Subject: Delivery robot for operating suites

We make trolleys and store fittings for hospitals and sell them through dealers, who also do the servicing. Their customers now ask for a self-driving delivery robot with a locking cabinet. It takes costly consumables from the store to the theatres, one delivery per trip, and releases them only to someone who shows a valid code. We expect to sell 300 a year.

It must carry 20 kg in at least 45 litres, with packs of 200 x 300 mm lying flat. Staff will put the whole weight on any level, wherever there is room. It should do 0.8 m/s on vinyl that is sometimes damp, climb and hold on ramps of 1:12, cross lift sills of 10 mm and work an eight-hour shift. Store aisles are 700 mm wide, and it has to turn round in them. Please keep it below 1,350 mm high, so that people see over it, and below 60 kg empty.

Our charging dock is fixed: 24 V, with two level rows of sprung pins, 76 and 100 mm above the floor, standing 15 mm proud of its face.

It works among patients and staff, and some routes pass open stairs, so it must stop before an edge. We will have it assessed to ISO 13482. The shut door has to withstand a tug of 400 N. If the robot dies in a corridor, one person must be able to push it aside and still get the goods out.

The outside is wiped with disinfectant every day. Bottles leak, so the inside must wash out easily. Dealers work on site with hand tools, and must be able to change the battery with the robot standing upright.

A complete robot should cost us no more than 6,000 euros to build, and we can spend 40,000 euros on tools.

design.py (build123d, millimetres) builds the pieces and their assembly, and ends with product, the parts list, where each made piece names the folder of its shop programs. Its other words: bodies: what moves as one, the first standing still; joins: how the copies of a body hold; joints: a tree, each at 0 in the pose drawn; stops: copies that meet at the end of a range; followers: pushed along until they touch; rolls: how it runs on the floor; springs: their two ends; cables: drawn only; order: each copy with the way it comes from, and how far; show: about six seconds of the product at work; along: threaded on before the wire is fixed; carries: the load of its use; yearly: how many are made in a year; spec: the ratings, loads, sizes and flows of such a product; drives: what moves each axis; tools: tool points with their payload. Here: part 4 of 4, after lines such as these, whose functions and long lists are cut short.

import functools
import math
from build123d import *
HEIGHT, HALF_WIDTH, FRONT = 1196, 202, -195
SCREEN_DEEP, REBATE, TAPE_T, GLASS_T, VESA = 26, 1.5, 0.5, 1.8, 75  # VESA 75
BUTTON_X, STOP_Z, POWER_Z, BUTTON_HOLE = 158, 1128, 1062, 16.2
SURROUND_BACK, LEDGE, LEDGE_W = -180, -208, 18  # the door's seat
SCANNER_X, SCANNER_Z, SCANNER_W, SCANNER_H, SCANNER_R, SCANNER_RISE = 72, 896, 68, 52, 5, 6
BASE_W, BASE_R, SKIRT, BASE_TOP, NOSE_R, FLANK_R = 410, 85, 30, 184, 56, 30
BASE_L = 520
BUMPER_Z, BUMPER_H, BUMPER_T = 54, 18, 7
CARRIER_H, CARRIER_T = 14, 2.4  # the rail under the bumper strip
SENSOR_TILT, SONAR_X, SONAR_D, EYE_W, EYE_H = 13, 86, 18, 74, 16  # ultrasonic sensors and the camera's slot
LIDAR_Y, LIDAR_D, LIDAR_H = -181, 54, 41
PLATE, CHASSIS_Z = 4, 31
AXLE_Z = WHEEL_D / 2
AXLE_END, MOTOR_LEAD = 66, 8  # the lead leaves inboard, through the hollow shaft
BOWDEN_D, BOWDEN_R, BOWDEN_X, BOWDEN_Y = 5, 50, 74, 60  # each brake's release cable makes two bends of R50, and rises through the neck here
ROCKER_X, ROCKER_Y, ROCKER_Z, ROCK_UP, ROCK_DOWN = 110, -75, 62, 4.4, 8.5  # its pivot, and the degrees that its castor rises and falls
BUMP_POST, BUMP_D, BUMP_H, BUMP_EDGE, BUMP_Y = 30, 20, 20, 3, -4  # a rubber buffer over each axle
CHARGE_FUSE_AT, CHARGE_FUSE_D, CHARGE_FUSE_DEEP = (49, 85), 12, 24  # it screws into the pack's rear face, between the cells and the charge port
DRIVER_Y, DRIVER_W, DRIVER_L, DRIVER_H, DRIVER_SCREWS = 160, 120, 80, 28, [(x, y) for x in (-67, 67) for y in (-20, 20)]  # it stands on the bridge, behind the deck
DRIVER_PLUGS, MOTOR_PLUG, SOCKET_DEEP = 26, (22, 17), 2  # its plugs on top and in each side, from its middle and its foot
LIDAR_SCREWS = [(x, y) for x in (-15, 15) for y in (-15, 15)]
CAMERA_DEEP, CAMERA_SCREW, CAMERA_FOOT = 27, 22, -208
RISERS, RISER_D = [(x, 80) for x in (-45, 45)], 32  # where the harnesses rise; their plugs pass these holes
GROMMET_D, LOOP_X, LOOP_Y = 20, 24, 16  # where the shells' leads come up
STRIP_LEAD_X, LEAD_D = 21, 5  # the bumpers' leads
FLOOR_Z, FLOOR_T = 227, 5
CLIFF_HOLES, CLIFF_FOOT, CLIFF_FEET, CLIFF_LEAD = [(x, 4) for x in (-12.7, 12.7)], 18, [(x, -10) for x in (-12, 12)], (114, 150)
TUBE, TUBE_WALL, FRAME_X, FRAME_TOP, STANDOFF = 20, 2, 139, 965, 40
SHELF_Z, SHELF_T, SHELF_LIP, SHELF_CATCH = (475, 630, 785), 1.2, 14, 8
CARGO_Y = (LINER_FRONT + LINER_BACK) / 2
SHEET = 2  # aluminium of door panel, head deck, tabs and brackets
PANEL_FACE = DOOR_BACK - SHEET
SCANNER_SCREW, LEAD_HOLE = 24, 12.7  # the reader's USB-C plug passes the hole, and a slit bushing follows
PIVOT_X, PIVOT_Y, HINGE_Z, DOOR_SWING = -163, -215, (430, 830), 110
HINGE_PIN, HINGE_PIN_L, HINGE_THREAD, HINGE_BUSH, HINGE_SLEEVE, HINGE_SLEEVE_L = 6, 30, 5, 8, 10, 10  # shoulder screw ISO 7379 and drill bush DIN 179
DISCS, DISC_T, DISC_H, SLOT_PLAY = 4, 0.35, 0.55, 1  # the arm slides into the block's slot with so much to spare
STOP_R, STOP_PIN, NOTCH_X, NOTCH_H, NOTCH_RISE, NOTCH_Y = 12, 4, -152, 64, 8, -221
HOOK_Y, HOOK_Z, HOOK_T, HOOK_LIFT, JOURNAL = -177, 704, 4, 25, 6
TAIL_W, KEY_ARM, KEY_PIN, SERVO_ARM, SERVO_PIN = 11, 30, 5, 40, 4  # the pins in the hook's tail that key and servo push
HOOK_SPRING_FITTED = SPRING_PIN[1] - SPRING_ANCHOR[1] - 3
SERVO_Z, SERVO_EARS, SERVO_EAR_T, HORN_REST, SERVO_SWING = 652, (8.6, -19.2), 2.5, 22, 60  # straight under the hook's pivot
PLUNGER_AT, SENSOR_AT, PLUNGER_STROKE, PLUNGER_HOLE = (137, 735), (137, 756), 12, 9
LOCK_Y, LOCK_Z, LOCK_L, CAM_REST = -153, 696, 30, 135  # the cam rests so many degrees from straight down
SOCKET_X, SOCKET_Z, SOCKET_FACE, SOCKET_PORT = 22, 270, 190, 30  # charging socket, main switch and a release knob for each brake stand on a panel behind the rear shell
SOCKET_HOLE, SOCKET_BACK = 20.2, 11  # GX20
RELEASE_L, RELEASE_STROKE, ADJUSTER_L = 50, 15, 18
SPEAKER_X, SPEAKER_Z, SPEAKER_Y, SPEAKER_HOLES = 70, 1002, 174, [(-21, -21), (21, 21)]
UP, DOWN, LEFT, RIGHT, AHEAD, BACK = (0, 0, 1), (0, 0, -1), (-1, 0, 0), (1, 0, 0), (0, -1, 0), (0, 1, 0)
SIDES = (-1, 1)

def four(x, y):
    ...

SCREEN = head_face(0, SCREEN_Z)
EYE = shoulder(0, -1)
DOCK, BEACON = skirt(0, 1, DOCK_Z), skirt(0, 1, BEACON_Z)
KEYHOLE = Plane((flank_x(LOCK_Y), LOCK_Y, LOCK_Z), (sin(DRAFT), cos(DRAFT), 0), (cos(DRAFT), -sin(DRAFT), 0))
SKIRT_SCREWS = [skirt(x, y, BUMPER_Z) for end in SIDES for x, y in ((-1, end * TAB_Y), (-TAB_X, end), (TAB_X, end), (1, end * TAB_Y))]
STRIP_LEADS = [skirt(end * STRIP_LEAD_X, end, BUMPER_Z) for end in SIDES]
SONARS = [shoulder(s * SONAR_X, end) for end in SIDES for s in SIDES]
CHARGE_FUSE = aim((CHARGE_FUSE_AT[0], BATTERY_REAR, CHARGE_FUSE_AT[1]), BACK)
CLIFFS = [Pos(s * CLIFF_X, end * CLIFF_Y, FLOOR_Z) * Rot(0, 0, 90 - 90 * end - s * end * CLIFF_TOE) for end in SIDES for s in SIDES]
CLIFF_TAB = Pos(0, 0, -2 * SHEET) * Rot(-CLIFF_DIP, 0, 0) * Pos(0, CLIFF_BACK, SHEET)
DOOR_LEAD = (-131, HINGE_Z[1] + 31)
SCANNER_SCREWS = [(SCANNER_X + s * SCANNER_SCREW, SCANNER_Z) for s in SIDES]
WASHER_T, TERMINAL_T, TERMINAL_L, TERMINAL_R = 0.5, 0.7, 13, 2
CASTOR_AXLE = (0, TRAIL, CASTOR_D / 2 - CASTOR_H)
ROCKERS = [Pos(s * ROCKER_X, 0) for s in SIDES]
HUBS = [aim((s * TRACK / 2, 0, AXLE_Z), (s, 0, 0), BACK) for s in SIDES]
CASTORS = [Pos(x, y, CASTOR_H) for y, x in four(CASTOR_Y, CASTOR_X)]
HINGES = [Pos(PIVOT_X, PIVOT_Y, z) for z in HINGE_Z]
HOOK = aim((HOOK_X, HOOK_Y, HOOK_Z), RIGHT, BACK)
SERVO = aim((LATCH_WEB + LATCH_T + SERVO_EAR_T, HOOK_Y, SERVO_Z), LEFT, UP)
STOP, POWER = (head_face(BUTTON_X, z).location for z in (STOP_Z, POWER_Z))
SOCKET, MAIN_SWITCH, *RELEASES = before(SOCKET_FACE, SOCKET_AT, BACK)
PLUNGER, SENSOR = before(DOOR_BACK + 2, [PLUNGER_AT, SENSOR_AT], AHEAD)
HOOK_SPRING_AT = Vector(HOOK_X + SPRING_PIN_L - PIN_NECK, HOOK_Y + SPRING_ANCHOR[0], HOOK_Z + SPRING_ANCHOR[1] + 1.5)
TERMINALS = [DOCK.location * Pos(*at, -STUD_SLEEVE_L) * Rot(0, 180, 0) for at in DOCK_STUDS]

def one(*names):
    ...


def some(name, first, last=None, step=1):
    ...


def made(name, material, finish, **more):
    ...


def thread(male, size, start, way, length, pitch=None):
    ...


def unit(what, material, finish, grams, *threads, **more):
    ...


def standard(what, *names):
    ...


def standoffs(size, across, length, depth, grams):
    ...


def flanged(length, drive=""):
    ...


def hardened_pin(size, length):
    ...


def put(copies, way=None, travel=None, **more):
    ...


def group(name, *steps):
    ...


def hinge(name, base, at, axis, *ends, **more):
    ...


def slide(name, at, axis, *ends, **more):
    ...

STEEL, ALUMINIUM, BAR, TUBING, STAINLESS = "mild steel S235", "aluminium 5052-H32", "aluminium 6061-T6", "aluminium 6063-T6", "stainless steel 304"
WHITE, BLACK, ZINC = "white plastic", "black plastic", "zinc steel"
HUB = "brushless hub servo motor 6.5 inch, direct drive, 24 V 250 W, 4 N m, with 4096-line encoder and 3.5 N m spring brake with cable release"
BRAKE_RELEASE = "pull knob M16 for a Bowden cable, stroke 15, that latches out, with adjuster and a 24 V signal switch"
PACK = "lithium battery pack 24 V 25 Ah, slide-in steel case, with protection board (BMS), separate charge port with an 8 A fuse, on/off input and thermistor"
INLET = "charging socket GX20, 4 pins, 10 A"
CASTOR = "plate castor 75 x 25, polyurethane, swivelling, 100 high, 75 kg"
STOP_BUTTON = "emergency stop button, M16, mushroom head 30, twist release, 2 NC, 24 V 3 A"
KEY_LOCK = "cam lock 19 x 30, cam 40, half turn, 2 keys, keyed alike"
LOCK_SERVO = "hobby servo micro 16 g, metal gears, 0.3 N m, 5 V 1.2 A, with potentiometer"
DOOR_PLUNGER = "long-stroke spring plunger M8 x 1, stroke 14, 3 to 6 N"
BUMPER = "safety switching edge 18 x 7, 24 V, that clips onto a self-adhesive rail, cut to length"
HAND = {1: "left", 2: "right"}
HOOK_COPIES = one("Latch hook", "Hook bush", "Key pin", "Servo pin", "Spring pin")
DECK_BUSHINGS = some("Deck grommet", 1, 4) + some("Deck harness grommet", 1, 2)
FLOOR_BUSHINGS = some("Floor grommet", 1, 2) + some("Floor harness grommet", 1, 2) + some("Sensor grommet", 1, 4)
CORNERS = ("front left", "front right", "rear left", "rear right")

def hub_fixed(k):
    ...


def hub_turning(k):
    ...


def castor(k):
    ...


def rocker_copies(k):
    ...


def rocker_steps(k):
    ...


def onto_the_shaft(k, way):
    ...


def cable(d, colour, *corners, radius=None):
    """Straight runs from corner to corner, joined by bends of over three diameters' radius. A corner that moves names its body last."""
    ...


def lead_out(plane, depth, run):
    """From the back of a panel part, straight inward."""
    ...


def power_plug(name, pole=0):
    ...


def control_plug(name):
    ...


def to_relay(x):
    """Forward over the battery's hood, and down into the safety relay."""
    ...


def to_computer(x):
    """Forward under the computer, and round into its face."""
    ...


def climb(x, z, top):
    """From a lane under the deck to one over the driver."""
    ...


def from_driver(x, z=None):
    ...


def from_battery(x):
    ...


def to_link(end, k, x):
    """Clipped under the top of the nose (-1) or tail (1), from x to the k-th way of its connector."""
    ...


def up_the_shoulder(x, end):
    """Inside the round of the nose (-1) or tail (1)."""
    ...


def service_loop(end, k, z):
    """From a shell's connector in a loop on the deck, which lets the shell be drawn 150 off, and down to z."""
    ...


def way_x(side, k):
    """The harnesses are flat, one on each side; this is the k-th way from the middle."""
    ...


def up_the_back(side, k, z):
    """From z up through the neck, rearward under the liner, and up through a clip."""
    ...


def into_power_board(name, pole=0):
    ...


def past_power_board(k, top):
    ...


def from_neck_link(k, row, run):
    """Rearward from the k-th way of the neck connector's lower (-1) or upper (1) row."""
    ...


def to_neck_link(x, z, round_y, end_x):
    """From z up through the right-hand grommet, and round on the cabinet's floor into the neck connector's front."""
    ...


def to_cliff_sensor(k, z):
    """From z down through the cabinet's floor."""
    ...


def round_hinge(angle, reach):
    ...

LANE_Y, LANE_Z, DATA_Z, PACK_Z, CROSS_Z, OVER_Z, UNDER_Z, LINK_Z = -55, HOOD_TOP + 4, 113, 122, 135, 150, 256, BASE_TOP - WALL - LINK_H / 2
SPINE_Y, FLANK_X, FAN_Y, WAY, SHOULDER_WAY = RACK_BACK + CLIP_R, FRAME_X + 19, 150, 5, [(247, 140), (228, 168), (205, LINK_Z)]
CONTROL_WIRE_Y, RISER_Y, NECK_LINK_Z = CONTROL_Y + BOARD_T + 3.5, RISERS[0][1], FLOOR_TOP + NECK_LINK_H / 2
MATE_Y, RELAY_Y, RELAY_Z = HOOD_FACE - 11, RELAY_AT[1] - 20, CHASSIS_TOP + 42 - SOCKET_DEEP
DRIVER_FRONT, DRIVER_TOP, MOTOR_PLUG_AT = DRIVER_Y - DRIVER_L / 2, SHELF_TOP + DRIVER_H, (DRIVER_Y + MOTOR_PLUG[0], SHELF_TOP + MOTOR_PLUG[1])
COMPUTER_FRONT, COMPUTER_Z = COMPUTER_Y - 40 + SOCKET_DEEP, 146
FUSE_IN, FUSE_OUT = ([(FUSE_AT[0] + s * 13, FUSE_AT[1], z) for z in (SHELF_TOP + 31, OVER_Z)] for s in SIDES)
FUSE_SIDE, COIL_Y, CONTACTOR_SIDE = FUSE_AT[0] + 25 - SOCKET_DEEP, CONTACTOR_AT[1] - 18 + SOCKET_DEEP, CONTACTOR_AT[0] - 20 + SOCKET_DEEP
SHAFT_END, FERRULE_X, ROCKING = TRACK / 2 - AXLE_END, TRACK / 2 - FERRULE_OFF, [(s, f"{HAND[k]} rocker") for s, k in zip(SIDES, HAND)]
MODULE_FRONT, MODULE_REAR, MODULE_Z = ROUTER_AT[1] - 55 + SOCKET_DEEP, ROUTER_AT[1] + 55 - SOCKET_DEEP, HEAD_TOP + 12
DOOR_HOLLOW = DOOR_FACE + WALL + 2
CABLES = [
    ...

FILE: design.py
    cable(4.5, "red", *from_driver(18, 145), (18, 216, 145), (CONTACTOR_SIDE, 216, 145)),
    cable(4.5, "black", *from_battery(-11), *climb(-11, PACK_Z, OVER_Z), *from_driver(-11)[::-1]),
    *[cable(MOTOR_LEAD, "black", (s * SHAFT_END, 0, AXLE_Z, body), (s * 70, 0, AXLE_Z, body), (s * 70, 0, 140), (s * 85, 50, 140), (s * 85, *MOTOR_PLUG_AT),
            (s * (DRIVER_W / 2 - SOCKET_DEEP), *MOTOR_PLUG_AT)) for s, body in ROCKING],
    *[cable(BOWDEN_D, "black", (s * FERRULE_X, BOWDEN_Y, AXLE_Z, body), (s * BOWDEN_X, BOWDEN_Y, AXLE_Z, body), (s * BOWDEN_X, BOWDEN_Y, SOCKET_Z),
            (s * BOWDEN_X, SOCKET_FACE - RELEASE_L - ADJUSTER_L, SOCKET_Z), radius=BOWDEN_R) for s, body in ROCKING],
    # control supply and charging
    cable(3, "black", *from_battery(-5), (-5, 30, PACK_Z), *to_neck_link(41, PACK_Z, -39, 105)),
    cable(3, "black", *from_neck_link(1, -1, 76), (SOCKET_X, 128, NECK_LINK_Z - WAY / 2), (SOCKET_X, 152, NECK_LINK_Z - WAY / 2), *lead_out(Plane(MAIN_SWITCH), 26, 12)[::-1]),
    cable(3.6, "red", *FUSE_OUT, (way_x(-1, 4), DRIVER_Y, OVER_Z), *up_the_back(-1, 4, OVER_Z), *into_power_board("battery", 1)),
    cable(3.6, "black", *from_driver(-17), (way_x(-1, 3), DRIVER_FRONT, OVER_Z), *up_the_back(-1, 3, OVER_Z), *into_power_board("battery", -1)),
    cable(4, "red", *from_battery(-17), (way_x(-1, 2), -30, PACK_Z), *up_the_back(-1, 2, PACK_Z), *into_power_board("pack")),
    cable(4, "black", *service_loop(1, 0, CROSS_Z), (LOOP_X + WAY, 45, CROSS_Z), *up_the_back(-1, 1, CROSS_Z), *into_power_board("dock")),

    cable(5, "black", *lead_out(Plane(SOCKET), SHEET + SOCKET_BACK, SOCKET_FACE - SHEET - SOCKET_BACK - SPINE_Y), (-SOCKET_X, SPINE_Y, 400), (way_x(-1, 0), SPINE_Y, 450),
          up_the_back(-1, 0, 0)[-1], *into_power_board("socket")),
    cable(4, "red", *to_computer(32)[::-1], (way_x(1, 1), -10, DATA_Z), *up_the_back(1, 1, DATA_Z), *into_power_board("computer")),
    cable(4, "red", power_plug("cabinet"), (-30, CONTROL_WIRE_Y, 668), (-45, CONTROL_WIRE_Y + 8, 683), (-30, CONTROL_WIRE_Y, 698), control_plug("supply")),
    # stop circuit: the relay's supply and the charging signals, the torque enable, the brakes' supply, the contactor's coil, the bumpers
    cable(5, "red", *to_relay(27)[::-1], (way_x(1, 0), -10, LANE_Z), *up_the_back(1, 0, LANE_Z), *into_power_board("relay")),
    *[cable(d, colour, *to_relay(x)[:0:-1], *climb(x, LANE_Z, OVER_Z), *from_driver(x)[::-1]) for d, colour, x in ((3.6, "yellow", 2), (3, "red", 7))],
    cable(3, "yellow", *to_relay(40)[::-1], (60, -5, LANE_Z), *climb(60, LANE_Z, 142), (60, COIL_Y, 142)),
    cable(3, "yellow", *service_loop(-1, 2, LANE_Z), *to_relay(-30)),
    cable(3, "yellow", *service_loop(1, 2, LANE_Z), *to_relay(LOOP_X - WAY)[1:]),
    cable(4, "violet", (-20, RELAY_Y, RELAY_Z), (-20, RELAY_Y, COMPUTER_Z), (-20, COMPUTER_FRONT, COMPUTER_Z)),
    # stop button, release switches and cliff sensors meet in the neck connector, and share a lead to the relay
    cable(6, "yellow", *to_relay(34)[::-1], (48, -5, LANE_Z), *to_neck_link(48, LANE_Z, -32, 97)),
    cable(4, "yellow", *from_neck_link(0, 1, 62), (way_x(1, 3), 125, 246), (way_x(1, 3), SPINE_Y, 246), up_the_back(1, 3, 0)[-1], *past_power_board(3, 860),
          (-4, 158, 925), (-4, 158, 980), (-4, -66, 973), (BUTTON_X, -66, 973), *lead_out(Plane(STOP), 28, 50)[::-1]),
    cable(3, "yellow", *from_neck_link(1, 1, 70), (BOWDEN_X, 150, NECK_LINK_Z + WAY / 2), (BOWDEN_X, 150, SOCKET_Z - 8)),
    cable(3, "yellow", *[(s * (BOWDEN_X - 8), 144, SOCKET_Z) for s in SIDES]),
    cable(3, "yellow", *from_neck_link(2, 1, 12), (103, 64, 262), (103, -110, 262), *to_cliff_sensor(0, 262)),
    cable(3, "yellow", *from_neck_link(3, 1, 12), (109, 64, 262), *to_cliff_sensor(1, 262)),
    cable(3, "yellow", *from_neck_link(0, -1, 70), (-CLIFF_LEAD[0], 122, NECK_LINK_Z - WAY / 2), *to_cliff_sensor(2, 246)),
    cable(3, "yellow", *from_neck_link(2, -1, 50), *to_cliff_sensor(3, 246)),
    # the leads of nose and tail end in one connector each
    cable(3, "grey", *lead_out(SONARS[1], 20, 12.5), (SONAR_X, -222, 172), (-42, -222, 172), *to_link(-1, 0, -42)),
    cable(3, "yellow", *lead_out(STRIP_LEADS[0], -CARRIER_T, 15.5), (-62, -246, 105), *up_the_shoulder(-62, -1), *to_link(-1, 2, -62)),
    *[cable(3, "grey", *lead_out(at, 20, 12), (at.origin.X, end * 220, LINK_Z - 2), *to_link(end, k, at.origin.X)) for at, end, k in ((SONARS[0], -1, 5), (SONARS[2], 1, 0), (SONARS[3], 1, 5))],
    cable(3, "grey", *lead_out(BEACON, 20, 11), (0, 220, LINK_Z - 2), *to_link(1, 2, 0)),
    *[cable(3, colour, tuple((at * Pos(0, TERMINAL_L, TERMINAL_R + 0.1)).position), *up_the_shoulder(at.position.X, 1), *to_link(1, k, at.position.X))
      for at, colour, k in zip(TERMINALS, ("black", "red"), (3, 1))],
    cable(3, "yellow", *lead_out(STRIP_LEADS[1], -CARRIER_T, 15.5), *up_the_shoulder(STRIP_LEAD_X, 1), *to_link(1, 4, STRIP_LEAD_X)),
    # sensors and data in the base
    cable(4, "grey", *service_loop(-1, 1, DATA_Z), *to_computer(-29)),
    cable(4, "grey", *service_loop(1, 1, DATA_Z), *to_computer(LOOP_X)[1:]),
    cable(4, "grey", (0, LIDAR_Y + LIDAR_D / 2, LINK_Z), (0, -120, LINK_Z), *[(-LOOP_X - WAY, y, z) for y, z in ((-80, LINK_Z), (-LOOP_Y - 3, LINK_Z), (-LOOP_Y - 3, DATA_Z))], *to_computer(-35)),
    cable(3, "grey", (-36, -237, 137), (-58, -237, 137), (-58, -195, COMPUTER_Z), (-41, -175, COMPUTER_Z), (-41, COMPUTER_FRONT, COMPUTER_Z)),
    cable(4, "violet", *to_computer(12)[:0:-1], *climb(12, DATA_Z, OVER_Z), *from_driver(12)[::-1]),
    cable(4, "violet", *from_driver(way_x(1, 2)), *up_the_back(1, 2, OVER_Z), *past_power_board(2, 668), (control_plug("bus")[0], CONTROL_WIRE_Y, 690), control_plug("bus")),
    cable(5, "blue", *to_computer(40)[::-1], (way_x(1, 4), -10, DATA_Z), *up_the_back(1, 4, DATA_Z), *past_power_board(4, 868),
          (22, SPINE_Y, 930), (22, SPINE_Y, MODULE_Z + 2), (44, 122, MODULE_Z + 2), (44, MODULE_REAR, MODULE_Z + 2)),
    # cabinet and head
    *[cable(3, "red", control_plug(name), (control_plug(name)[0], CONTROL_WIRE_Y, 880), (s * 12, CONTROL_WIRE_Y, 930), (s * 12, CONTROL_WIRE_Y, MODULE_Z), (s * 35, 118, MODULE_Z),
            (s * 35, MODULE_REAR, MODULE_Z)) for s, name in zip(SIDES, ("screen", "router"))],
    cable(3, "grey", control_plug("button"), (3, CONTROL_WIRE_Y, 984), (3, -56, 973), (140, -56, 973), (BUTTON_X, -85, 1000), *lead_out(Plane(POWER), 26, 40)[::-1]),
    cable(2.5, "orange", (170, HOOK_Y, SERVO_Z - 16.7), (170, HOOK_Y, 618), (FLANK_X, -120, 618), (FLANK_X, 170, control_plug("servo")[2]), control_plug("servo")),
    cable(3, "grey", *lead_out(Plane(SENSOR), 24, 13), (FRAME_X - 1, -172, 790), (FLANK_X, -172, 790), (FLANK_X, 170, control_plug("sensor")[2]), control_plug("sensor")),
    cable(4, "blue", (40, MODULE_FRONT, 983), (40, -36, 983), (-40, -36, 981), (-40, MODULE_FRONT, 981)),
    cable(6, "black", *lead_out(SCREEN, SCREEN_DEEP - SOCKET_DEEP, 45), (-60, -60, MODULE_Z), (-60, MODULE_FRONT, MODULE_Z)),
    cable(2.5, "grey", (-SPEAKER_X, SPEAKER_Y - 32, 992), (-SPEAKER_X, 126, 992), (-SPEAKER_X, 110, MODULE_Z), (-SPEAKER_X, MODULE_REAR, MODULE_Z)),
    cable(2.5, "grey", (SPEAKER_X, SPEAKER_Y - 32, SPEAKER_Z), (SPEAKER_X, 112, SPEAKER_Z), (-55, 112, SPEAKER_Z), (-55, 112, MODULE_Z), (-55, MODULE_REAR, MODULE_Z)),
    # the reader's lead follows the upper hinge's gooseneck and leaves along its axis, so that the door only twists it
    cable(3, "grey", (SCANNER_X - SCANNER_W / 2, DOOR_HOLLOW, SCANNER_Z, "door"), (DOOR_LEAD[0], DOOR_HOLLOW, SCANNER_Z, "door"), (DOOR_LEAD[0], DOOR_HOLLOW, DOOR_LEAD[1], "door"),
          (DOOR_LEAD[0], LEDGE + 5, DOOR_LEAD[1], "door"), round_hinge(65, 30), round_hinge(135, 32), round_hinge(0, 0), (PIVOT_X, PIVOT_Y, 925),
          (-165, -172, 945), (-165, -172, 985), (-98, -60, MODULE_Z), (-98, MODULE_FRONT, MODULE_Z)),
]

product = {
    "name": "Hospital delivery robot",
    "yearly": 300,
    "pieces": {
        **made("Front shell", "ABS", WHITE), **made("Rear shell", "ABS", WHITE), **made("Door skin", "ABS", WHITE),
        **made("Nose shell", "ABS", WHITE), **made("Tail shell", "ABS", WHITE), **made("Base tongue", "ABS", WHITE),
        **made("Door surround", "ABS", "#a0a4a5 plastic"), **made("Neck cover", "ABS", WHITE), **made("Neck sleeve", "ABS", BLACK),
        **made("Service hatch", "ABS", WHITE), **made("Door rib", "ABS", WHITE), **made("Shell cleat", "ABS", WHITE),
        **made("Left seam rib", "ABS", WHITE), **made("Right seam rib", "ABS", WHITE), **made("Spill tray", "PP", WHITE),
        **made("Camera window", "acrylic", "#16181c plastic"), **made("Dock contact", "brass C260", "nickel"),
        **made("Chassis plate", STEEL, ZINC), **made("Castor bridge", STEEL, ZINC), **made("Castor beam", STEEL, ZINC), **made("Battery hood", STEEL, ZINC),
        **made("Latch bracket", STEEL, ZINC), **made("Lock fork", STEEL, ZINC),
        **made("Deck plate", ALUMINIUM, "aluminium"), **made("Floor plate", ALUMINIUM, "aluminium"), **made("Cleat tab", ALUMINIUM, "aluminium"),
        **made("Camera bracket", ALUMINIUM, "aluminium"), **made("Board rack", ALUMINIUM, "aluminium"), **made("Head deck", ALUMINIUM, "aluminium"),
        **made("Screen bracket", ALUMINIUM, "aluminium"), **made("Door panel", ALUMINIUM, "aluminium"), **made("Socket panel", ALUMINIUM, "aluminium"),
        **made("Cliff bracket", STAINLESS, "stainless steel"), **made("Base gasket", "foam", "light grey foam"),
        **made("Liner wrap", STAINLESS, "stainless steel"), **made("Liner side", STAINLESS, "stainless steel"), **made("Shelf rail", STAINLESS, "stainless steel"),
        **made("Liner floor", STAINLESS, "stainless steel"), **made("Shelf", STAINLESS, "stainless steel"), **made("Latch hook", STAINLESS, "stainless steel"),
        **made("Hinge upright", TUBING, "aluminium"), **made("Latch upright", TUBING, "aluminium"), **made("Rear upright", TUBING, "aluminium"),
        **made("Side rail", TUBING, "aluminium"), **made("Cross rail", TUBING, "aluminium"),
        **made("Rocker shaft", "stainless steel 303", "stainless steel"), **made("Rocker post", BAR, "aluminium"), **made("Deck pillar", BAR, "aluminium"), **made("Neck post", BAR, "aluminium"),
        **made("Striker", "alloy steel 42CrMo4", "nickel"), **made("Hook pivot", "brass C360", "brass"),
        **made("Rocker", BAR, "aluminium"), **made("Axle cap", BAR, "aluminium"), **made("Hinge arm", BAR, "aluminium"), **made("Hinge block", BAR, "aluminium"),
        **made("Hook spring", STAINLESS, "stainless steel"), **made("Long gasket", "foam", "dark grey foam"), **made("Short gasket", "foam", "dark grey foam"),
        **made("Long liner seal", "foam", "black foam"), **made("Short liner seal", "foam", "black foam"),
        **made("Screen tape", "foam", "black foam"), **made("Power board", "FR4", "green"), **made("Control board", "FR4", "green"),
        "Hub motor stator": unit(HUB, "steel and copper", "steel", 1350),
        "Hub motor brake": unit(HUB, "steel", "blackened steel", 450),
        "Hub motor encoder": unit(HUB, "FR4", BLACK, 20),
        "Hub motor rotor": unit(HUB, "aluminium", "black paint", 720),
        "Hub motor magnets": unit(HUB, "neodymium", "nickel", 150),
        "Hub motor bearing": unit(HUB, "bearing steel", "steel", 39),
        "Tyre": unit(HUB, "polyurethane rubber", "dark grey rubber", 480),
        "Castor plate": unit(CASTOR, ZINC, ZINC, 153),
        "Castor fork": unit(CASTOR, ZINC, ZINC, 194),
        "Castor wheel": unit(CASTOR, "rubber", "grey", 87),
        "Battery": unit(PACK, "steel", "#27456e paint", 5000, thread(False, CHARGE_FUSE_D, CHARGE_FUSE.position, AHEAD, 10, 1)),
        "Charge fuse": unit(PACK, "PA6", BLACK, 3, thread(True, CHARGE_FUSE_D, (0, 0, 0), DOWN, 8, 1)),
        "Battery socket": unit("floating blind-mate drawer connector, 2 x 50 A, 2 x 10 A and 4 signal contacts", "PBT", BLACK, 40),
        "Shell connector": unit("latching in-line connector pair, 16 ways, 9 A, keyed, on a self-adhesive holder", "PA6", BLACK, 18),
        "Neck connector": unit("latching in-line connector pair, 16 ways in two rows, 5 A, keyed, on a self-adhesive holder", "PA6", BLACK, 12),
        "Seam seal": unit("self-adhesive T seal 14 x 5, stem 3, closed-cell silicone sponge, cut to length", "silicone foam", "#e8e8e4 foam", 30),
        "Main fuse": unit("fuse holder with 30 A 58 V bolt-down fuse", "PA6", BLACK, 55),
        "Contactor": unit("DC contactor 50 A, coil 24 V 2 W with suppressor", "PA6", BLACK, 130),
        "Safety relay": unit("configurable two-channel safety relay 24 V 2 W, with separate inputs for stop button, switching edges and sensors, three 4 A contact outputs, muting and RS485", "PC", "yellow plastic", 220),
        "Motor driver": unit("two-axis brushless servo driver 24 V, 2 x 15 A, 30 A peak, with separate logic and brake supplies, safe torque off, brake outputs, RS485", "aluminium", "black paint", 400),
        "Computer": unit("fanless navigation computer 12 V 15 W, with IMU", "aluminium", "dark grey paint", 520),
        "Lidar": unit("2D lidar scanner 360 degrees, 25 m, 5 V 2 W", "PC", BLACK, 115, *[thread(False, 3, (*at, 0), UP, 8) for at in LIDAR_SCREWS]),
        "Depth camera": unit("depth camera, USB, 5 V 2 W", "aluminium", "black paint", 60, *[thread(False, 3, (s * CAMERA_SCREW, 0, 0), UP, 6) for s in SIDES]),
        "Ultrasonic sensor": unit("ultrasonic sensor, 18 mm, sealed, 5 V, RS485", "PBT", "#c4c5c0 plastic", 10),
        "Beacon receiver": unit("infrared receiver for the dock's beacon, two sectors, 18 mm, sealed, 5 V, RS485", "PC", "#16181c plastic", 8),
        "Cliff sensor": unit("laser time-of-flight distance sensor 12 x 17 x 42, 1.3 m, class 1, 24 V 0.5 W, PNP, 10 ms, IP67", "PC", BLACK, 20),
        "Bumper strip": unit(BUMPER, "rubber EPDM", "black rubber", 85),
        "Bumper rail": unit(BUMPER, "PVC", BLACK, 36),
        "Touch screen": unit("open-frame touch screen 9 inch, 1024 x 600, module 211 x 127 bonded to a cover glass 242 x 142, 12 V 6 W, VESA 75", "glass and steel", "#0c0f14 plastic", 640,
                             *[thread(False, 4, (*at, -SCREEN_DEEP), UP, 8) for at in four(VESA / 2, VESA / 2)]),
        "Radio router": unit("Wi-Fi and 4G router 12 V 4 W, with inner antennas", "ABS", "grey plastic", 200),
        "Screen computer": unit("Android screen computer with amplifier, 12 V 6 W", "aluminium", "black paint", 240),
        "Loudspeaker": unit("loudspeaker 2 inch, square frame, 4 ohm, 5 W", "steel", "black paint", 110),
        "Code reader": unit("lit code and card reader, USB, 5 V 1 W", "PC", "#eef2ff plastic", 60, *[thread(False, 3, (x, PANEL_FACE, z), AHEAD, 6) for x, z in SCANNER_SCREWS]),
        "Emergency stop body": unit(STOP_BUTTON, "PA6", BLACK, 5, thread(True, 16, (0, 0, -0.5), DOWN, 9, 1)),
        "Emergency stop head": unit(STOP_BUTTON, "PA6", "red plastic", 6),
        "Emergency stop contacts": unit(STOP_BUTTON, "PA6", "grey plastic", 5),
        "Emergency stop nut": unit(STOP_BUTTON, "PA6", "grey plastic", 1.5, thread(False, 16, (0, 0, 0), UP, 3, 1)),
        "Power button": unit("push button, M16, black, momentary, 24 V 3 A", "aluminium", "#2a2c30 paint", 10, thread(True, 16, (0, 0, 0), DOWN, 15, 1)),
        "Brake release body": unit(BRAKE_RELEASE, "brass", "nickel", 65, thread(True, 16, (0, 0, 0), DOWN, 15, 1)),
        "Brake release knob": unit(BRAKE_RELEASE, "PA6 and steel", "yellow plastic", 22),
        "Main switch": unit("push button switch, M16, black, latching, 24 V 3 A", "aluminium", "#2a2c30 paint", 10, thread(True, 16, (0, 0, 0), DOWN, 15, 1)),
        "Charging socket": unit(INLET, "zinc", "nickel", 19, thread(True, 20, (0, 0, -SHEET), UP, 13, 1)),
        "Charging socket nut": unit(INLET, "zinc", "nickel", 2.4, thread(False, 20, (0, 0, 0), UP, 2, 1)),
        "Panel nut": unit("thin panel nut M16x1, hexagon 18, 3 thick, brass", "brass", "nickel", 2.4, thread(False, 16, (0, 0, 0), UP, 3, 1)),
        "Key lock barrel": unit(KEY_LOCK, "zinc", "chrome", 29, thread(True, 19, (0, 0, 0), DOWN, LOCK_L, 1)),
        "Key lock plug": unit(KEY_LOCK, "zinc", "chrome", 23),
        "Key lock cam": unit(KEY_LOCK, ZINC, ZINC, 12),
        "Key lock nut": unit(KEY_LOCK, ZINC, ZINC, 3.2, thread(False, 19, (0, 0, 0), UP, 3, 1)),
        "Lock servo case": unit(LOCK_SERVO, "PA6-GF30", BLACK, 15),
        "Lock servo horn": unit(LOCK_SERVO, "aluminium", "aluminium", 1.2),
        "Door plunger body": unit(DOOR_PLUNGER, STAINLESS, "stainless steel", 7, thread(True, 8, (0, 0, 0), DOWN, 32, 1)),
        "Door plunger pin": unit(DOOR_PLUNGER, "acetal (POM)", WHITE, 0.4),
        "Door sensor": unit("inductive proximity sensor M8 x 1, 12 V, NPN, 4 mm on all metals (factor 1)", STAINLESS, "stainless steel", 8, thread(True, 8, (0, 0, 0), DOWN, 22, 1)),
        "Rocker bush": unit("flanged plain bush 15 x 17 x 17, flange 23, plastic", "filled pa6 with solid lubricant", "dark grey plastic", 1.51),
        "Rocker shim": unit("shim ring DIN 988, 15 x 21 x 1", "steel", "steel", 1.3),
        "Shaft circlip": unit("shaft circlip DIN 471 15 x 1, groove 14.3 x 1.1", "spring steel", "blackened steel", 0.7),
        "Hinge sleeve": unit("drill bush DIN 179, 6 x 10 x 10, hardened", "bearing steel", "steel", 3.9),
        "Hinge pin": unit("shoulder screw 6 x 30, M5, ISO 7379, 12.9", "alloy steel", "blackened steel", 10.4, thread(True, HINGE_THREAD, (0, 0, -2.4), DOWN, 7.1)),
        "Disc spring": unit("disc spring DIN 2093 C, 12.5 x 6.2 x 0.35, 0.8 high when free, 137 N at 0.55", "spring steel", "blackened steel", 0.25, flexible=True),
        **{name: unit("flanged plain bush 6 x 8 x 6, flange 12, plastic", "filled pa6 with solid lubricant", "dark grey plastic", 0.3) for name in ("Hinge bush", "Hook bush")},
        "Bump stop": unit("rubber buffer 20 x 20, one stud M6 x 10", "rubber", "black rubber", 14, thread(True, 6, (0, 0, 0), UP, 10)),
        "Rebound buffer": unit("rubber buffer 25 x 15, 55 Shore A, one stud M6 x 10", "rubber", "black rubber", 17, thread(True, 6, (0, 0, 0), UP, 10)),
        "Bump standoff": standoffs(6, 10, BUMP_POST, 14, 16),
        **{name: standoffs(4, 7, STANDOFF, 11, 12.8) for name in ("Surround standoff", "Rear standoff", "Hatch standoff")},
        **{name: unit(f"snap-in cable bushing for a {size} mm hole, {panel} mm panel", "PA6", BLACK, grams, flexible=True) for name, size, panel, grams in (
            ("Deck grommet", GROMMET_D, PLATE, 1), ("Deck harness grommet", RISER_D, PLATE, 1.6), ("Floor grommet", GROMMET_D, FLOOR_T, 1.1),
            ("Floor harness grommet", RISER_D, FLOOR_T, 1.7), ("Sensor grommet", LEAD_HOLE, FLOOR_T, 0.6))},
        "Door grommet": unit("slit snap-in cable bushing for a 12.7 mm hole, 2 mm panel", "PA6", BLACK, 0.5, flexible=True),
        "Ring terminal": unit("crimp ring terminal M3, 1.5 mm2", "copper", "tin", 0.8),
        **{name: flanged(12) for name in ("Surround screw", "Door screw")}, "Skirt screw": flanged(8),
        **{name: flanged(12, "tamper-resistant pin hexagon, ") for name in ("Rear shell screw", "Hatch screw")},
        "Door stop pin": hardened_pin(STOP_PIN, 32), "Key pin": hardened_pin(KEY_PIN, 32), "Servo pin": hardened_pin(SERVO_PIN, 10),
        "Tube sleeve": unit("spacer sleeve 7 x 4.3 x 18, aluminium", "aluminium", "aluminium", 1.2),
        "Fork spacer": unit("spacer sleeve 10 x 5.3 x 20, aluminium", "aluminium", "aluminium", 3),
        "Terminal sleeve": unit("spacer sleeve 6 x 3.2 x 5, brass", "brass", "nickel", 0.9),
        "Collar sleeve": unit("collar sleeve 6 x 4.3 x 6, collar 10 x 1, brass", "brass", "nickel", 1.2),
        "Spring pin": unit("grooved pin with neck, DIN 1469, 3 x 12", STEEL, ZINC, 0.6),
        "Lock nut": unit("sensor lock nut M8 x 1, 13 across flats", "brass", "nickel", 3, thread(False, 8, (0, 0, 0), UP, 4, 1)),
        "Cable clip": unit("nylon flat cable clip 28 x 6, M4", "PA6", BLACK, 1.5, flexible=True),
        "Rivet nut": unit("blind rivet nut M5, flat head 10 x 1, sheet 0.5-3, steel", ZINC, ZINC, 2, thread(False, 5, (0, 0, -6.4), DOWN, 5.5)),
        **standard("ISO4762 M2x5", "Servo screw"),
        **standard("ISO4762 M5x8", "Head deck screw", "Battery screw"),
        **standard("ISO4762 M5x10", "Frame screw"),
        **standard("ISO4762 M5x12", "Hinge screw"),
        **standard("ISO4762 M5x30", "Axle cap screw"),
        **standard("ISO4762 M5x40", "Latch screw"),
        **standard("ISO4762 M8x20", "Neck screw"),
        **standard("ISO7380 M3x6", "Computer screw", "Power board screw", "Camera screw", "Camera bracket screw", "Socket screw", "Control board screw", "Loudspeaker screw", "Reader screw"),
        **standard("ISO7380 M3x10", "Lidar screw"),
        **standard("ISO7380 M3x16", "Cliff sensor screw"),
        **standard("ISO7380 M4x6", "Switchgear screw", "Hood screw", "Socket panel screw", "Head screw", "Driver screw", "Cliff bracket screw"),
        **standard("ISO7380 M4x8", "Clip screw", "Pivot screw", "Cleat screw", "Screen screw", "Striker screw, thread lock"),
        **standard("ISO7380 M4x12", "Neck cover screw", "Rack screw", "Rear standoff screw"),
        **standard("ISO7380 M4x30", "Front standoff screw"),
        **standard("ISO7380 M5x16", "Liner screw", "Rack fixing screw"),
        **standard("ISO7380 M6x12", "Bridge screw"),
        **standard("ISO7380 M6x16", "Post screw", "Pillar screw", "Deck screw", "Bump screw"),
        **standard("ISO7380 M6x20", "Beam screw"),
        **standard("ISO7380 M8x16", "Castor screw"),
        **standard("ISO4026 M6x10", "Shaft set screw"),
        **standard("ISO10642 M3x12", "Contact screw"),
        **standard("ISO10642 M3x16", "Terminal screw"),
        **standard("ISO7089 M3", "Contact washer"),
        **standard("ISO10511 M3", "Contact nut"),
        **standard("ISO4032 M8", "Castor nut"),
        **standard("CLINCH M3", "Loudspeaker nut"),
        **standard("CLINCH M4", "Clip nut", "Head nut", "Door nut"),
        **standard("CLINCH M5", "Frame nut"),
        **standard("CLINCH M6", "Chassis nut"),
        **standard("STANDOFF M3x10", "Control board standoff", "Power board standoff"),
        **standard("INSERT M4x8", "Cleat insert"),
        **standard("ISO2338 4x12", "Block dowel"),
        **standard("DIN6799 5", "Hook clip"),
    },
    "bodies": {
        "chassis": one("Chassis plate"),
        **{f"{HAND[k]} rocker": rocker_copies(k) for k in HAND},
        **{f"{HAND[k]} wheel": hub_turning(k) for k in HAND},
        **{f"{corner} castor": some("Castor fork", k) for k, corner in enumerate(CORNERS, 1)},
        **{f"{corner} castor wheel": some("Castor wheel", k) for k, corner in enumerate(CORNERS, 1)},
        "door": one("Door panel", "Door skin", "Striker", "Striker screw, thread lock", "Code reader", "Door grommet") + some("Door rib", 1, 8) + some("Hinge arm", 1, 2)
                + some("Hinge bush", 1, 4) + some("Door screw", 1, 4) + some("Door nut", 1, 4) + some("Reader screw", 1, 2),
        "hook": HOOK_COPIES,
        "lock servo": one("Lock servo horn"),
        "key": one("Key lock plug", "Key lock cam"),
        "plunger": one("Door plunger pin"),
        "stop button": one("Emergency stop head"),
        **{f"{HAND[k]} brake release": some("Brake release knob", k) for k in HAND},
    },
    "joins": [
        *[[f"Rocker bush-{k}", f"Rocker-{(k + 1) // 2}", "press"] for k in range(1, 5)],
        *[[clip, "Rocker shaft-1", "snap"] for clip in some("Shaft circlip", 1, 2)],
        *[[f"Hinge bush-{k}", f"Hinge arm-{(k + 1) // 2}", "press"] for k in range(1, 5)],
        *[[f"{pin}-{k}", f"Hinge block-{k}", "press"] for pin in ("Door stop pin", "Block dowel") for k in (1, 2)],
        *[[copy, "Latch hook-1", "press"] for copy in HOOK_COPIES[1:]], ["Spring pin-2", "Latch bracket-1", "press"],
        ["Hook clip-1", "Hook pivot-1", "snap"], ["Door grommet-1", "Door panel-1", "snap"],
        *[[grommet, "Deck plate-1", "snap"] for grommet in DECK_BUSHINGS], *[[grommet, "Floor plate-1", "snap"] for grommet in FLOOR_BUSHINGS],
        *[[f"Frame nut-{k}", "Floor plate-1" if k < 5 else "Head deck-1", "press"] for k in range(1, 9)],
        *[[nut, "Board rack-1", "press"] for nut in some("Clip nut", 1, 2) + some("Control board standoff", 1, 4) + some("Power board standoff", 1, 4)],
        *[[nut, "Head deck-1", "press"] for nut in some("Loudspeaker nut", 1, 4) + some("Head nut", 1, 6)],
        *[[nut, "Door panel-1", "press"] for nut in some("Door nut", 1, 4)],
        *[[nut, "Chassis plate-1", "press"] for nut in some("Chassis nut", 1, 4)],
        *[[f"Rivet nut-{k}", ("Latch upright-1", *2 * some("Rear upright", 1, 2))[(k - 1) // 2], "crimp"] for k in range(1, 11)],
        *[[f"Side rail-{k}", post, "weld"] for k in range(1, 5) for post in (("Hinge upright-1", "Rear upright-1") if k < 3 else ("Latch upright-1", "Rear upright-2"))],
        *[[f"Cross rail-{k}", post, "weld"] for k in range(1, 5) for post in (one("Hinge upright", "Latch upright") if k < 3 else some("Rear upright", 1, 2))],
        *[[side, sheet, "weld"] for side in some("Liner side", 1, 2) for sheet in one("Liner floor", "Liner wrap")], ["Liner floor-1", "Liner wrap-1", "weld"],
        *[[f"Shelf rail-{k}", f"Liner side-{(k + 2) // 3}", "weld"] for k in range(1, 7)],
        *[[f"Shelf-{k}", f"Shelf rail-{k + n}", "rests"] for k in (1, 2, 3) for n in (0, 3)], ["Spill tray-1", "Liner floor-1", "rests"],
        *[[cleat, "Front shell-1", "glue"] for cleat in some("Shell cleat", 1, 6) + one("Left seam rib", "Right seam rib", "Seam seal")],
        *[[f"Cleat insert-{k}", f"Shell cleat-{k}", "press"] for k in range(1, 7)],  # knurled and melted in with a hot tip
        *[[rib, door, "glue"] for rib in some("Door rib", 1, 8) for door in one("Door panel", "Door skin")],
        *[[gasket, "Door surround-1", "glue"] for gasket in one("Long gasket", "Short gasket", "Long liner seal", "Short liner seal")],
        ["Screen tape-1", "Front shell-1", "glue"], ["Neck connector-1", "Floor plate-1", "glue"],
        *[[copy, "Nose shell-1", "glue"] for copy in one("Camera window", "Bumper rail", "Shell connector") + some("Base tongue", 1, 2) + some("Base gasket", 1, 2) + some("Ultrasonic sensor", 1, 2)],
        *[[copy, "Tail shell-1", "glue"] for copy in some("Bumper rail", 2) + some("Shell connector", 2) + some("Ultrasonic sensor", 3, 4) + one("Beacon receiver")],
    ],
    "joints": [
        *[hinge(f"{HAND[k]} rocker", "chassis", ROCKERS[k - 1].position + (0, ROCKER_Y, ROCKER_Z), RIGHT, -ROCK_UP, ROCK_DOWN) for k in HAND],
        *[hinge(f"{HAND[k]} wheel", f"{HAND[k]} rocker", HUBS[k - 1].position, RIGHT) for k in HAND],
        *[hinge(f"{corner} castor", base, at.position, UP) for corner, base, at in zip(CORNERS, ("left rocker", "right rocker", "chassis", "chassis"), CASTORS)],
        *[hinge(f"{corner} castor wheel", f"{corner} castor", at.position + CASTOR_AXLE, RIGHT) for corner, at in zip(CORNERS, CASTORS)],
        hinge("lock servo", "chassis", SERVO.position, RIGHT, 0, SERVO_SWING),
        hinge("key", "chassis", KEYHOLE.origin, -KEYHOLE.z_dir, 0, 180),
        hinge("hook", "chassis", HOOK.position, LEFT, 0, HOOK_LIFT),
        hinge("door", "chassis", HINGES[0].position, DOWN, 0, DOOR_SWING, after={"lock servo": SERVO_SWING}, holds_by=["Hinge sleeve-1", "Hinge bush-2"]),
        slide("plunger", PLUNGER.position, AHEAD, -2, PLUNGER_STROKE),
        slide("stop button", STOP.position, -SCREEN.z_dir, 0, 4),
        *[slide(f"{HAND[k]} brake release", RELEASES[k - 1].position, BACK, 0, RELEASE_STROKE, holds_by=some("Brake release body", k) + some("Brake release knob", k)) for k in HAND],
    ],
    "stops": [
        *[{"joint": f"{HAND[k]} rocker", "at": -ROCK_UP, "between": [f"Rocker-{k}", f"Rebound buffer-{k}"]} for k in HAND],
        *[{"joint": f"{HAND[k]} rocker", "at": ROCK_DOWN, "between": [f"Axle cap-{k}", f"Bump stop-{k}"]} for k in HAND],
        {"joint": "door", "at": DOOR_SWING, "between": ["Hinge arm-1", "Door stop pin-1"]},
        *[{"joint": "hook", "at": end, "between": ["Key pin-1", "Latch bracket-1"]} for end in (0, HOOK_LIFT)],
    ],
    "followers": [
        {"joint": "hook", "between": ["Servo pin-1", "Lock servo horn-1", "Key lock cam-1"], "toward": -1},
        {"joint": "plunger", "between": ["Door plunger pin-1", "Door panel-1"], "toward": 1},
    ],
    "springs": [
        {"copy": "Hook spring-1", "from": ["chassis", list(HOOK_SPRING_AT)], "to": ["hook", list(HOOK_SPRING_AT + (0, 0, HOOK_SPRING_FITTED))]},
    ],
    "rolls": {"along": list(AHEAD), "wheels": [[f"{HAND[k]} wheel", f"Tyre-{k}"] for k in HAND] + [[f"{corner} castor wheel", f"Castor wheel-{k}"] for k, corner in enumerate(CORNERS, 1)]},
    "drives": [
        *[{"joint": f"{HAND[k]} wheel", "by": [f"Hub motor stator-{k}", f"Hub motor rotor-{k}"], "rated": 4, "peak": 10, "speed": 720, "brake": True} for k in HAND],
        {"joint": "lock servo", "by": one("Lock servo case", "Lock servo horn"), "rated": 0.1, "peak": 0.3, "speed": 375},
    ],
    # The whole payload may lie on any one level; the top shelf is the worst
    "tools": [{"on": "Shelf-3", "at": [0, CARGO_Y, SHELF_Z[-1] + SHELF_T], "payload_kg": 20}],
    "carries": [{"on": some("Shelf", 1, 3), "newtons": 200}, {"on": one("Liner floor"), "newtons": 200}],
    "cables": CABLES,
    # Screws between metal pieces are set with medium thread lock; those that bear on ABS are not, since it cracks it.
    "order": [
        rocker_steps(1), rocker_steps(2), group("axle", put(one("Rocker shaft")), *onto_the_shaft(1, LEFT), *onto_the_shaft(2, RIGHT)),
        group("hood", put(one("Battery hood")), put(one("Battery socket"), AHEAD, 20), put(some("Socket screw", 1, 2), AHEAD, 25)),
        group("bridge", put(one("Castor bridge")), put(some("Deck pillar", 1, 2), UP, 20), put(some("Pillar screw", 1, 2), DOWN, 80), put(castor(3), DOWN, 80), put(castor(4), DOWN, 80),
              put(some("Castor screw", 9, 16), DOWN, 20), put(some("Castor nut", 1, 8), UP, 15), put(one("Motor driver"), UP, 60),
              put(some("Driver screw", 1, 4), UP, 40), put(one("Main fuse", "Contactor"), UP, 60), put(some("Switchgear screw", 1, 4), UP, 60)),
        group("camera", put(one("Camera bracket")), put(one("Depth camera"), EYE.z_dir, 20), put(some("Camera screw", 1, 2), -EYE.z_dir, 10)),
        group("deck", put(one("Deck plate")), put(DECK_BUSHINGS, UP, 15), put(some("Neck post", 1, 4), UP, 20), put(some("Neck screw", 1, 4), DOWN, 25),
              put(one("Lidar"), UP, 20), put(some("Lidar screw", 1, 4), DOWN, 15),
              put(one("Computer"), DOWN, 20), put(some("Computer screw", 1, 4), DOWN, 50), put(["@camera"], DOWN, 20), put(some("Camera bracket screw", 1, 2), DOWN, 50),
              put(some("Bump standoff", 1, 2), DOWN, 20), put(some("Bump screw", 1, 2), UP, 20), put(some("Bump stop", 1, 2), DOWN, 20)),
        group("nose", put(one("Nose shell")), put(one("Camera window"), EYE.z_dir, 15), put(some("Base tongue", 1, 2), BACK, 40), put(some("Base gasket", 1, 2), BACK, 25),
              put(some("Ultrasonic sensor", 1, 2), EYE.z_dir, 25), put(some("Bumper rail", 1), AHEAD, 270), put(some("Shell connector", 1), DOWN, 30)),

        group("tail", put(one("Tail shell")), put(some("Dock contact", 1, 2), DOCK.z_dir, 20), put(some("Contact screw", 1, 4) + some("Terminal screw", 1, 2), DOCK.z_dir, 25),
              put(some("Contact washer", 1, 4) + some("Terminal sleeve", 1, 2), -DOCK.z_dir, 15), put(some("Ring terminal", 1, 2), -DOCK.z_dir, 15), put(some("Contact nut", 1, 6), -DOCK.z_dir, 15),
              put(some("Ultrasonic sensor", 3, 4), SONARS[2].z_dir, 25), put(one("Beacon receiver"), BEACON.z_dir, 25), put(some("Bumper rail", 2), BACK, 270), put(some("Shell connector", 2), DOWN, 30)),
        group("floor", put(one("Floor plate")), put(some("Frame nut", 1, 4), DOWN, 10), put(FLOOR_BUSHINGS + one("Neck connector"), UP, 15),
              put(one("Socket panel"), UP, 20), put(some("Socket panel screw", 1, 2), UP, 60), put(one("Main switch"), BACK, 35),
              *[put(some("Brake release body", k) + some("Brake release knob", k), BACK, 75) for k in HAND], put(some("Panel nut", 2, 4), AHEAD, 75),
              put(one("Charging socket"), AHEAD, 20), put(one("Charging socket nut"), BACK, 15), put(some("Cliff bracket", 1, 4), DOWN, 15), put(some("Cliff bracket screw", 1, 8), DOWN, 15),
              *[put(copies, -Plane(at * CLIFF_TAB).z_dir, 20) for k, at in enumerate(CLIFFS, 1) for copies in (some("Cliff sensor", k), some("Cliff sensor screw", 2 * k - 1, 2 * k))],
              put(one("Neck cover"), DOWN, 30), put(one("Neck sleeve"), DOWN, 30), put(some("Collar sleeve", 1, 4), DOWN, 45), put(some("Neck cover screw", 1, 4), DOWN, 45)),
        group("frame", put(one("Hinge upright")), put(some("Side rail", 1, 2), BACK, 20), put(some("Rear upright", 1), BACK, 20), put(some("Cross rail", 1, 4), RIGHT, 20),
              put(one("Latch upright"), RIGHT, 20), put(some("Side rail", 3, 4), RIGHT, 30), put(some("Rear upright", 2), RIGHT, 30), put(some("Rivet nut", 1, 2), RIGHT, 20),
              put(some("Rivet nut", 3, 10), BACK, 20)),
        group("left wall", put(some("Liner side", 1)), put(some("Shelf rail", 1, 3), RIGHT, 20)),
        group("right wall", put(some("Liner side", 2)), put(some("Shelf rail", 4, 6), LEFT, 20)),
        group("liner", put(one("Liner floor")), put(one("Liner wrap"), BACK, 30), put(["@left wall"], LEFT, 30), put(["@right wall"], RIGHT, 30),
              put(some("Shelf", 1, 3), path=[[0, 0, SHELF_CATCH + 2], [0, -360, 0]]), put(one("Spill tray"), AHEAD, 360)),
        group("rack", put(one("Board rack")), put(some("Control board standoff", 1, 4) + some("Power board standoff", 1, 4), AHEAD, 15), put(some("Clip nut", 1, 2), AHEAD, 10),
              put(some("Hatch standoff", 1, 6), BACK, 20), put(some("Rack screw", 1, 6), AHEAD, 20), put(one("Control board", "Power board"), BACK, 45),
              put(some("Control board screw", 1, 4) + some("Power board screw", 1, 4), BACK, 15), put(some("Cable clip", 1, 2), BACK, 15), put(some("Clip screw", 1, 2), BACK, 15)),
        group("head", put(one("Head deck")), put(some("Frame nut", 5, 8), UP, 10), put(some("Loudspeaker nut", 1, 4), AHEAD, 10), put(some("Loudspeaker", 1, 2), BACK, 40),
              put(some("Loudspeaker screw", 1, 4), BACK, 10), put(some("Head nut", 1, 6), DOWN, 10), put(one("Screen bracket", "Radio router", "Screen computer"), UP, 30),
              put(some("Head screw", 1, 6), UP, 30)),
        *[step for k in (1, 2) for step in (
            group(f"arm {k}", put(some("Hinge arm", k)), put(some("Hinge bush", 2 * k - 1), DOWN, 10), put(some("Hinge bush", 2 * k), UP, 10)),
            group(f"hinge {k}", put(some("Hinge block", k)), put([f"@arm {k}"], AHEAD, 40), put(some("Hinge sleeve", k), UP, 15),
                  *[put(some("Disc spring", DISCS * (k - 1) + n + 1), UP, 10) for n in range(DISCS)], put(some("Hinge pin", k) + some("Door stop pin", k), UP, 45), put(some("Block dowel", k), BACK, 15)))],
        group("hook", put(one("Latch hook")), put(HOOK_COPIES[1:], RIGHT, 20)),
        group("latch", put(one("Latch bracket")), put(some("Spring pin", 2), LEFT, 20), put(one("Hook pivot"), LEFT, 20), put(one("Pivot screw"), RIGHT, 15),
              put(one("Lock servo case"), RIGHT, 25), put(some("Servo screw", 1, 2), RIGHT, 25), put(one("Lock servo horn"), LEFT, 20),
              put(one("Door plunger body", "Door plunger pin"), AHEAD, 40), put(one("Door sensor"), AHEAD, 30),
              put(some("Lock nut", 1, 2), BACK, 30)),
        group("front cover", put(one("Front shell")), put(one("Seam seal"), BACK, 20), put(some("Shell cleat", 1, 3), RIGHT, 30), put(some("Shell cleat", 4, 6), LEFT, 30),
              put(some("Cleat insert", 1, 6), BACK, 15), put(one("Left seam rib", "Right seam rib"), DOWN, 80),
              put(one("Emergency stop body", "Emergency stop head"), SCREEN.z_dir, 15), put(one("Emergency stop nut"), -SCREEN.z_dir, 15),
              put(one("Emergency stop contacts"), -SCREEN.z_dir, 15), put(one("Power button"), SCREEN.z_dir, 35), put(some("Panel nut", 1), -SCREEN.z_dir, 30),
              put(one("Key lock barrel", "Key lock plug"), KEYHOLE.z_dir, 35), put(one("Key lock nut"), -KEYHOLE.z_dir, 35), put(one("Key lock cam"), -KEYHOLE.z_dir, 15)),
        group("surround", put(one("Door surround")), put(one("Long gasket", "Short gasket"), AHEAD, 25), put(one("Long liner seal", "Short liner seal"), BACK, 30)),
        group("door leaf", put(one("Door panel")), put(one("Door grommet", "Code reader") + some("Door nut", 1, 4), AHEAD, 15), put(some("Reader screw", 1, 2), BACK, 10),
              put(one("Striker"), BACK, 20), put(one("Striker screw, thread lock"), AHEAD, 20), put(some("Door rib", 1, 8), AHEAD, 15), put(one("Door skin"), AHEAD, 30)),
        put(one("Chassis plate")), put(some("Chassis nut", 1, 4), DOWN, 10), put(some("Rebound buffer", 1, 2), UP, 30),
        put(one("Safety relay"), UP, 40), put(some("Switchgear screw", 5, 6), UP, 50),
        put(["@axle"], UP, 130), put(some("Post screw", 1, 4), DOWN, 20), put(["@hood"], UP, 130), put(some("Hood screw", 1, 4), UP, 70),
        *[put(hub_fixed(k) + hub_turning(k), UP, 170) for k in HAND], put(some("Axle cap", 1, 2), UP, 30), put(some("Axle cap screw", 1, 8), UP, 35),
        put(["@bridge"], UP, 170), put(some("Bridge screw", 1, 4), UP, 15),
        put(["@deck"], UP, 70), put(some("Deck screw", 1, 6), UP, 20),
        put(["@floor"], UP, 50), put(some("Neck screw", 5, 8), UP, 25),
        put(["@frame"], UP, 30), put(some("Frame screw", 1, 4), UP, 35),
        put(["@head"], UP, 30), put(some("Head deck screw", 1, 4), DOWN, 35),
        # The frame stays empty until the door hangs and is latched, so that a straight driver reaches each of these screws from inside
        put(some("Tube sleeve", 1, 6), BACK, 25), put(some("Cleat tab", 1, 6), BACK, 20), put(some("Front standoff screw", 1, 6), BACK, 35), put(some("Surround standoff", 1, 6), AHEAD, 15),
        put(some("Rear standoff screw", 1, 6), AHEAD, 35), put(some("Rear standoff", 1, 6), BACK, 15),
        put(["@hinge 1"], AHEAD, 30), put(["@hinge 2"], AHEAD, 30), put(some("Hinge screw", 1, 4), BACK, 35),
        put(["@latch"], RIGHT, 40), put(some("Fork spacer", 1, 2), RIGHT, 20), put(one("Lock fork"), RIGHT, 20), put(some("Latch screw", 1, 2), RIGHT, 45),
        put(["@front cover"], AHEAD, 200), put(some("Cleat screw", 1, 6), BACK, 15),
        put(one("Screen tape"), SCREEN.z_dir, 15), put(one("Touch screen"), SCREEN.z_dir, 35), put(some("Screen screw", 1, 4), -SCREEN.z_dir, 15),
        put(["@surround"], AHEAD, 60), put(some("Surround screw", 1, 6), AHEAD, 25),
        put(["@door leaf"], AHEAD, 50), put(some("Door screw", 1, 4), BACK, 20),
        put(["@hook"], LEFT, 45), put(one("Hook clip"), DOWN, 60), put(one("Hook spring"), path=[[0, 4.5, 0], [0, 0, -90]]),
        put(["@liner"], BACK, 400), put(some("Liner screw", 1, 4), BACK, 20), put(["@rack"], BACK, 50), put(some("Rack fixing screw", 1, 4), BACK, 20),
        put(one("Rear shell"), BACK, 280), put(some("Rear shell screw", 1, 6), BACK, 20), put(one("Service hatch"), BACK, 15), put(some("Hatch screw", 1, 6), BACK, 20),
        put(one("Battery", "Charge fuse"), BACK, 320), put(some("Battery screw", 1, 2), UP, 80),
        put(["@nose"], AHEAD, 280), put(["@tail"], BACK, 280), *[put(some("Skirt screw", k), at.z_dir, 15) for k, at in enumerate(SKIRT_SCREWS, 1)],
        put(some("Bumper strip", 1), AHEAD, 270), put(some("Bumper strip", 2), BACK, 270),
    ],
    "show": [
        {"move": {"roll": 500}, "seconds": 2},
        {"move": {"lock servo": SERVO_SWING}, "light": True, "seconds": 0.5},
        {"move": {"door": 100}, "seconds": 1.5},
        {"move": {"door": 0}, "seconds": 1},
        {"move": {"lock servo": 0}, "seconds": 0.3},
        {"move": {"roll": 900}, "seconds": 1.5},
    ],
    "spec": {"size": [BASE_W + 2 * BUMPER_T, BASE_L + 2 * BUMPER_T, HEIGHT], "grams": 53000, "volts": 24, "watts": 60, "run_hours": 8},
}
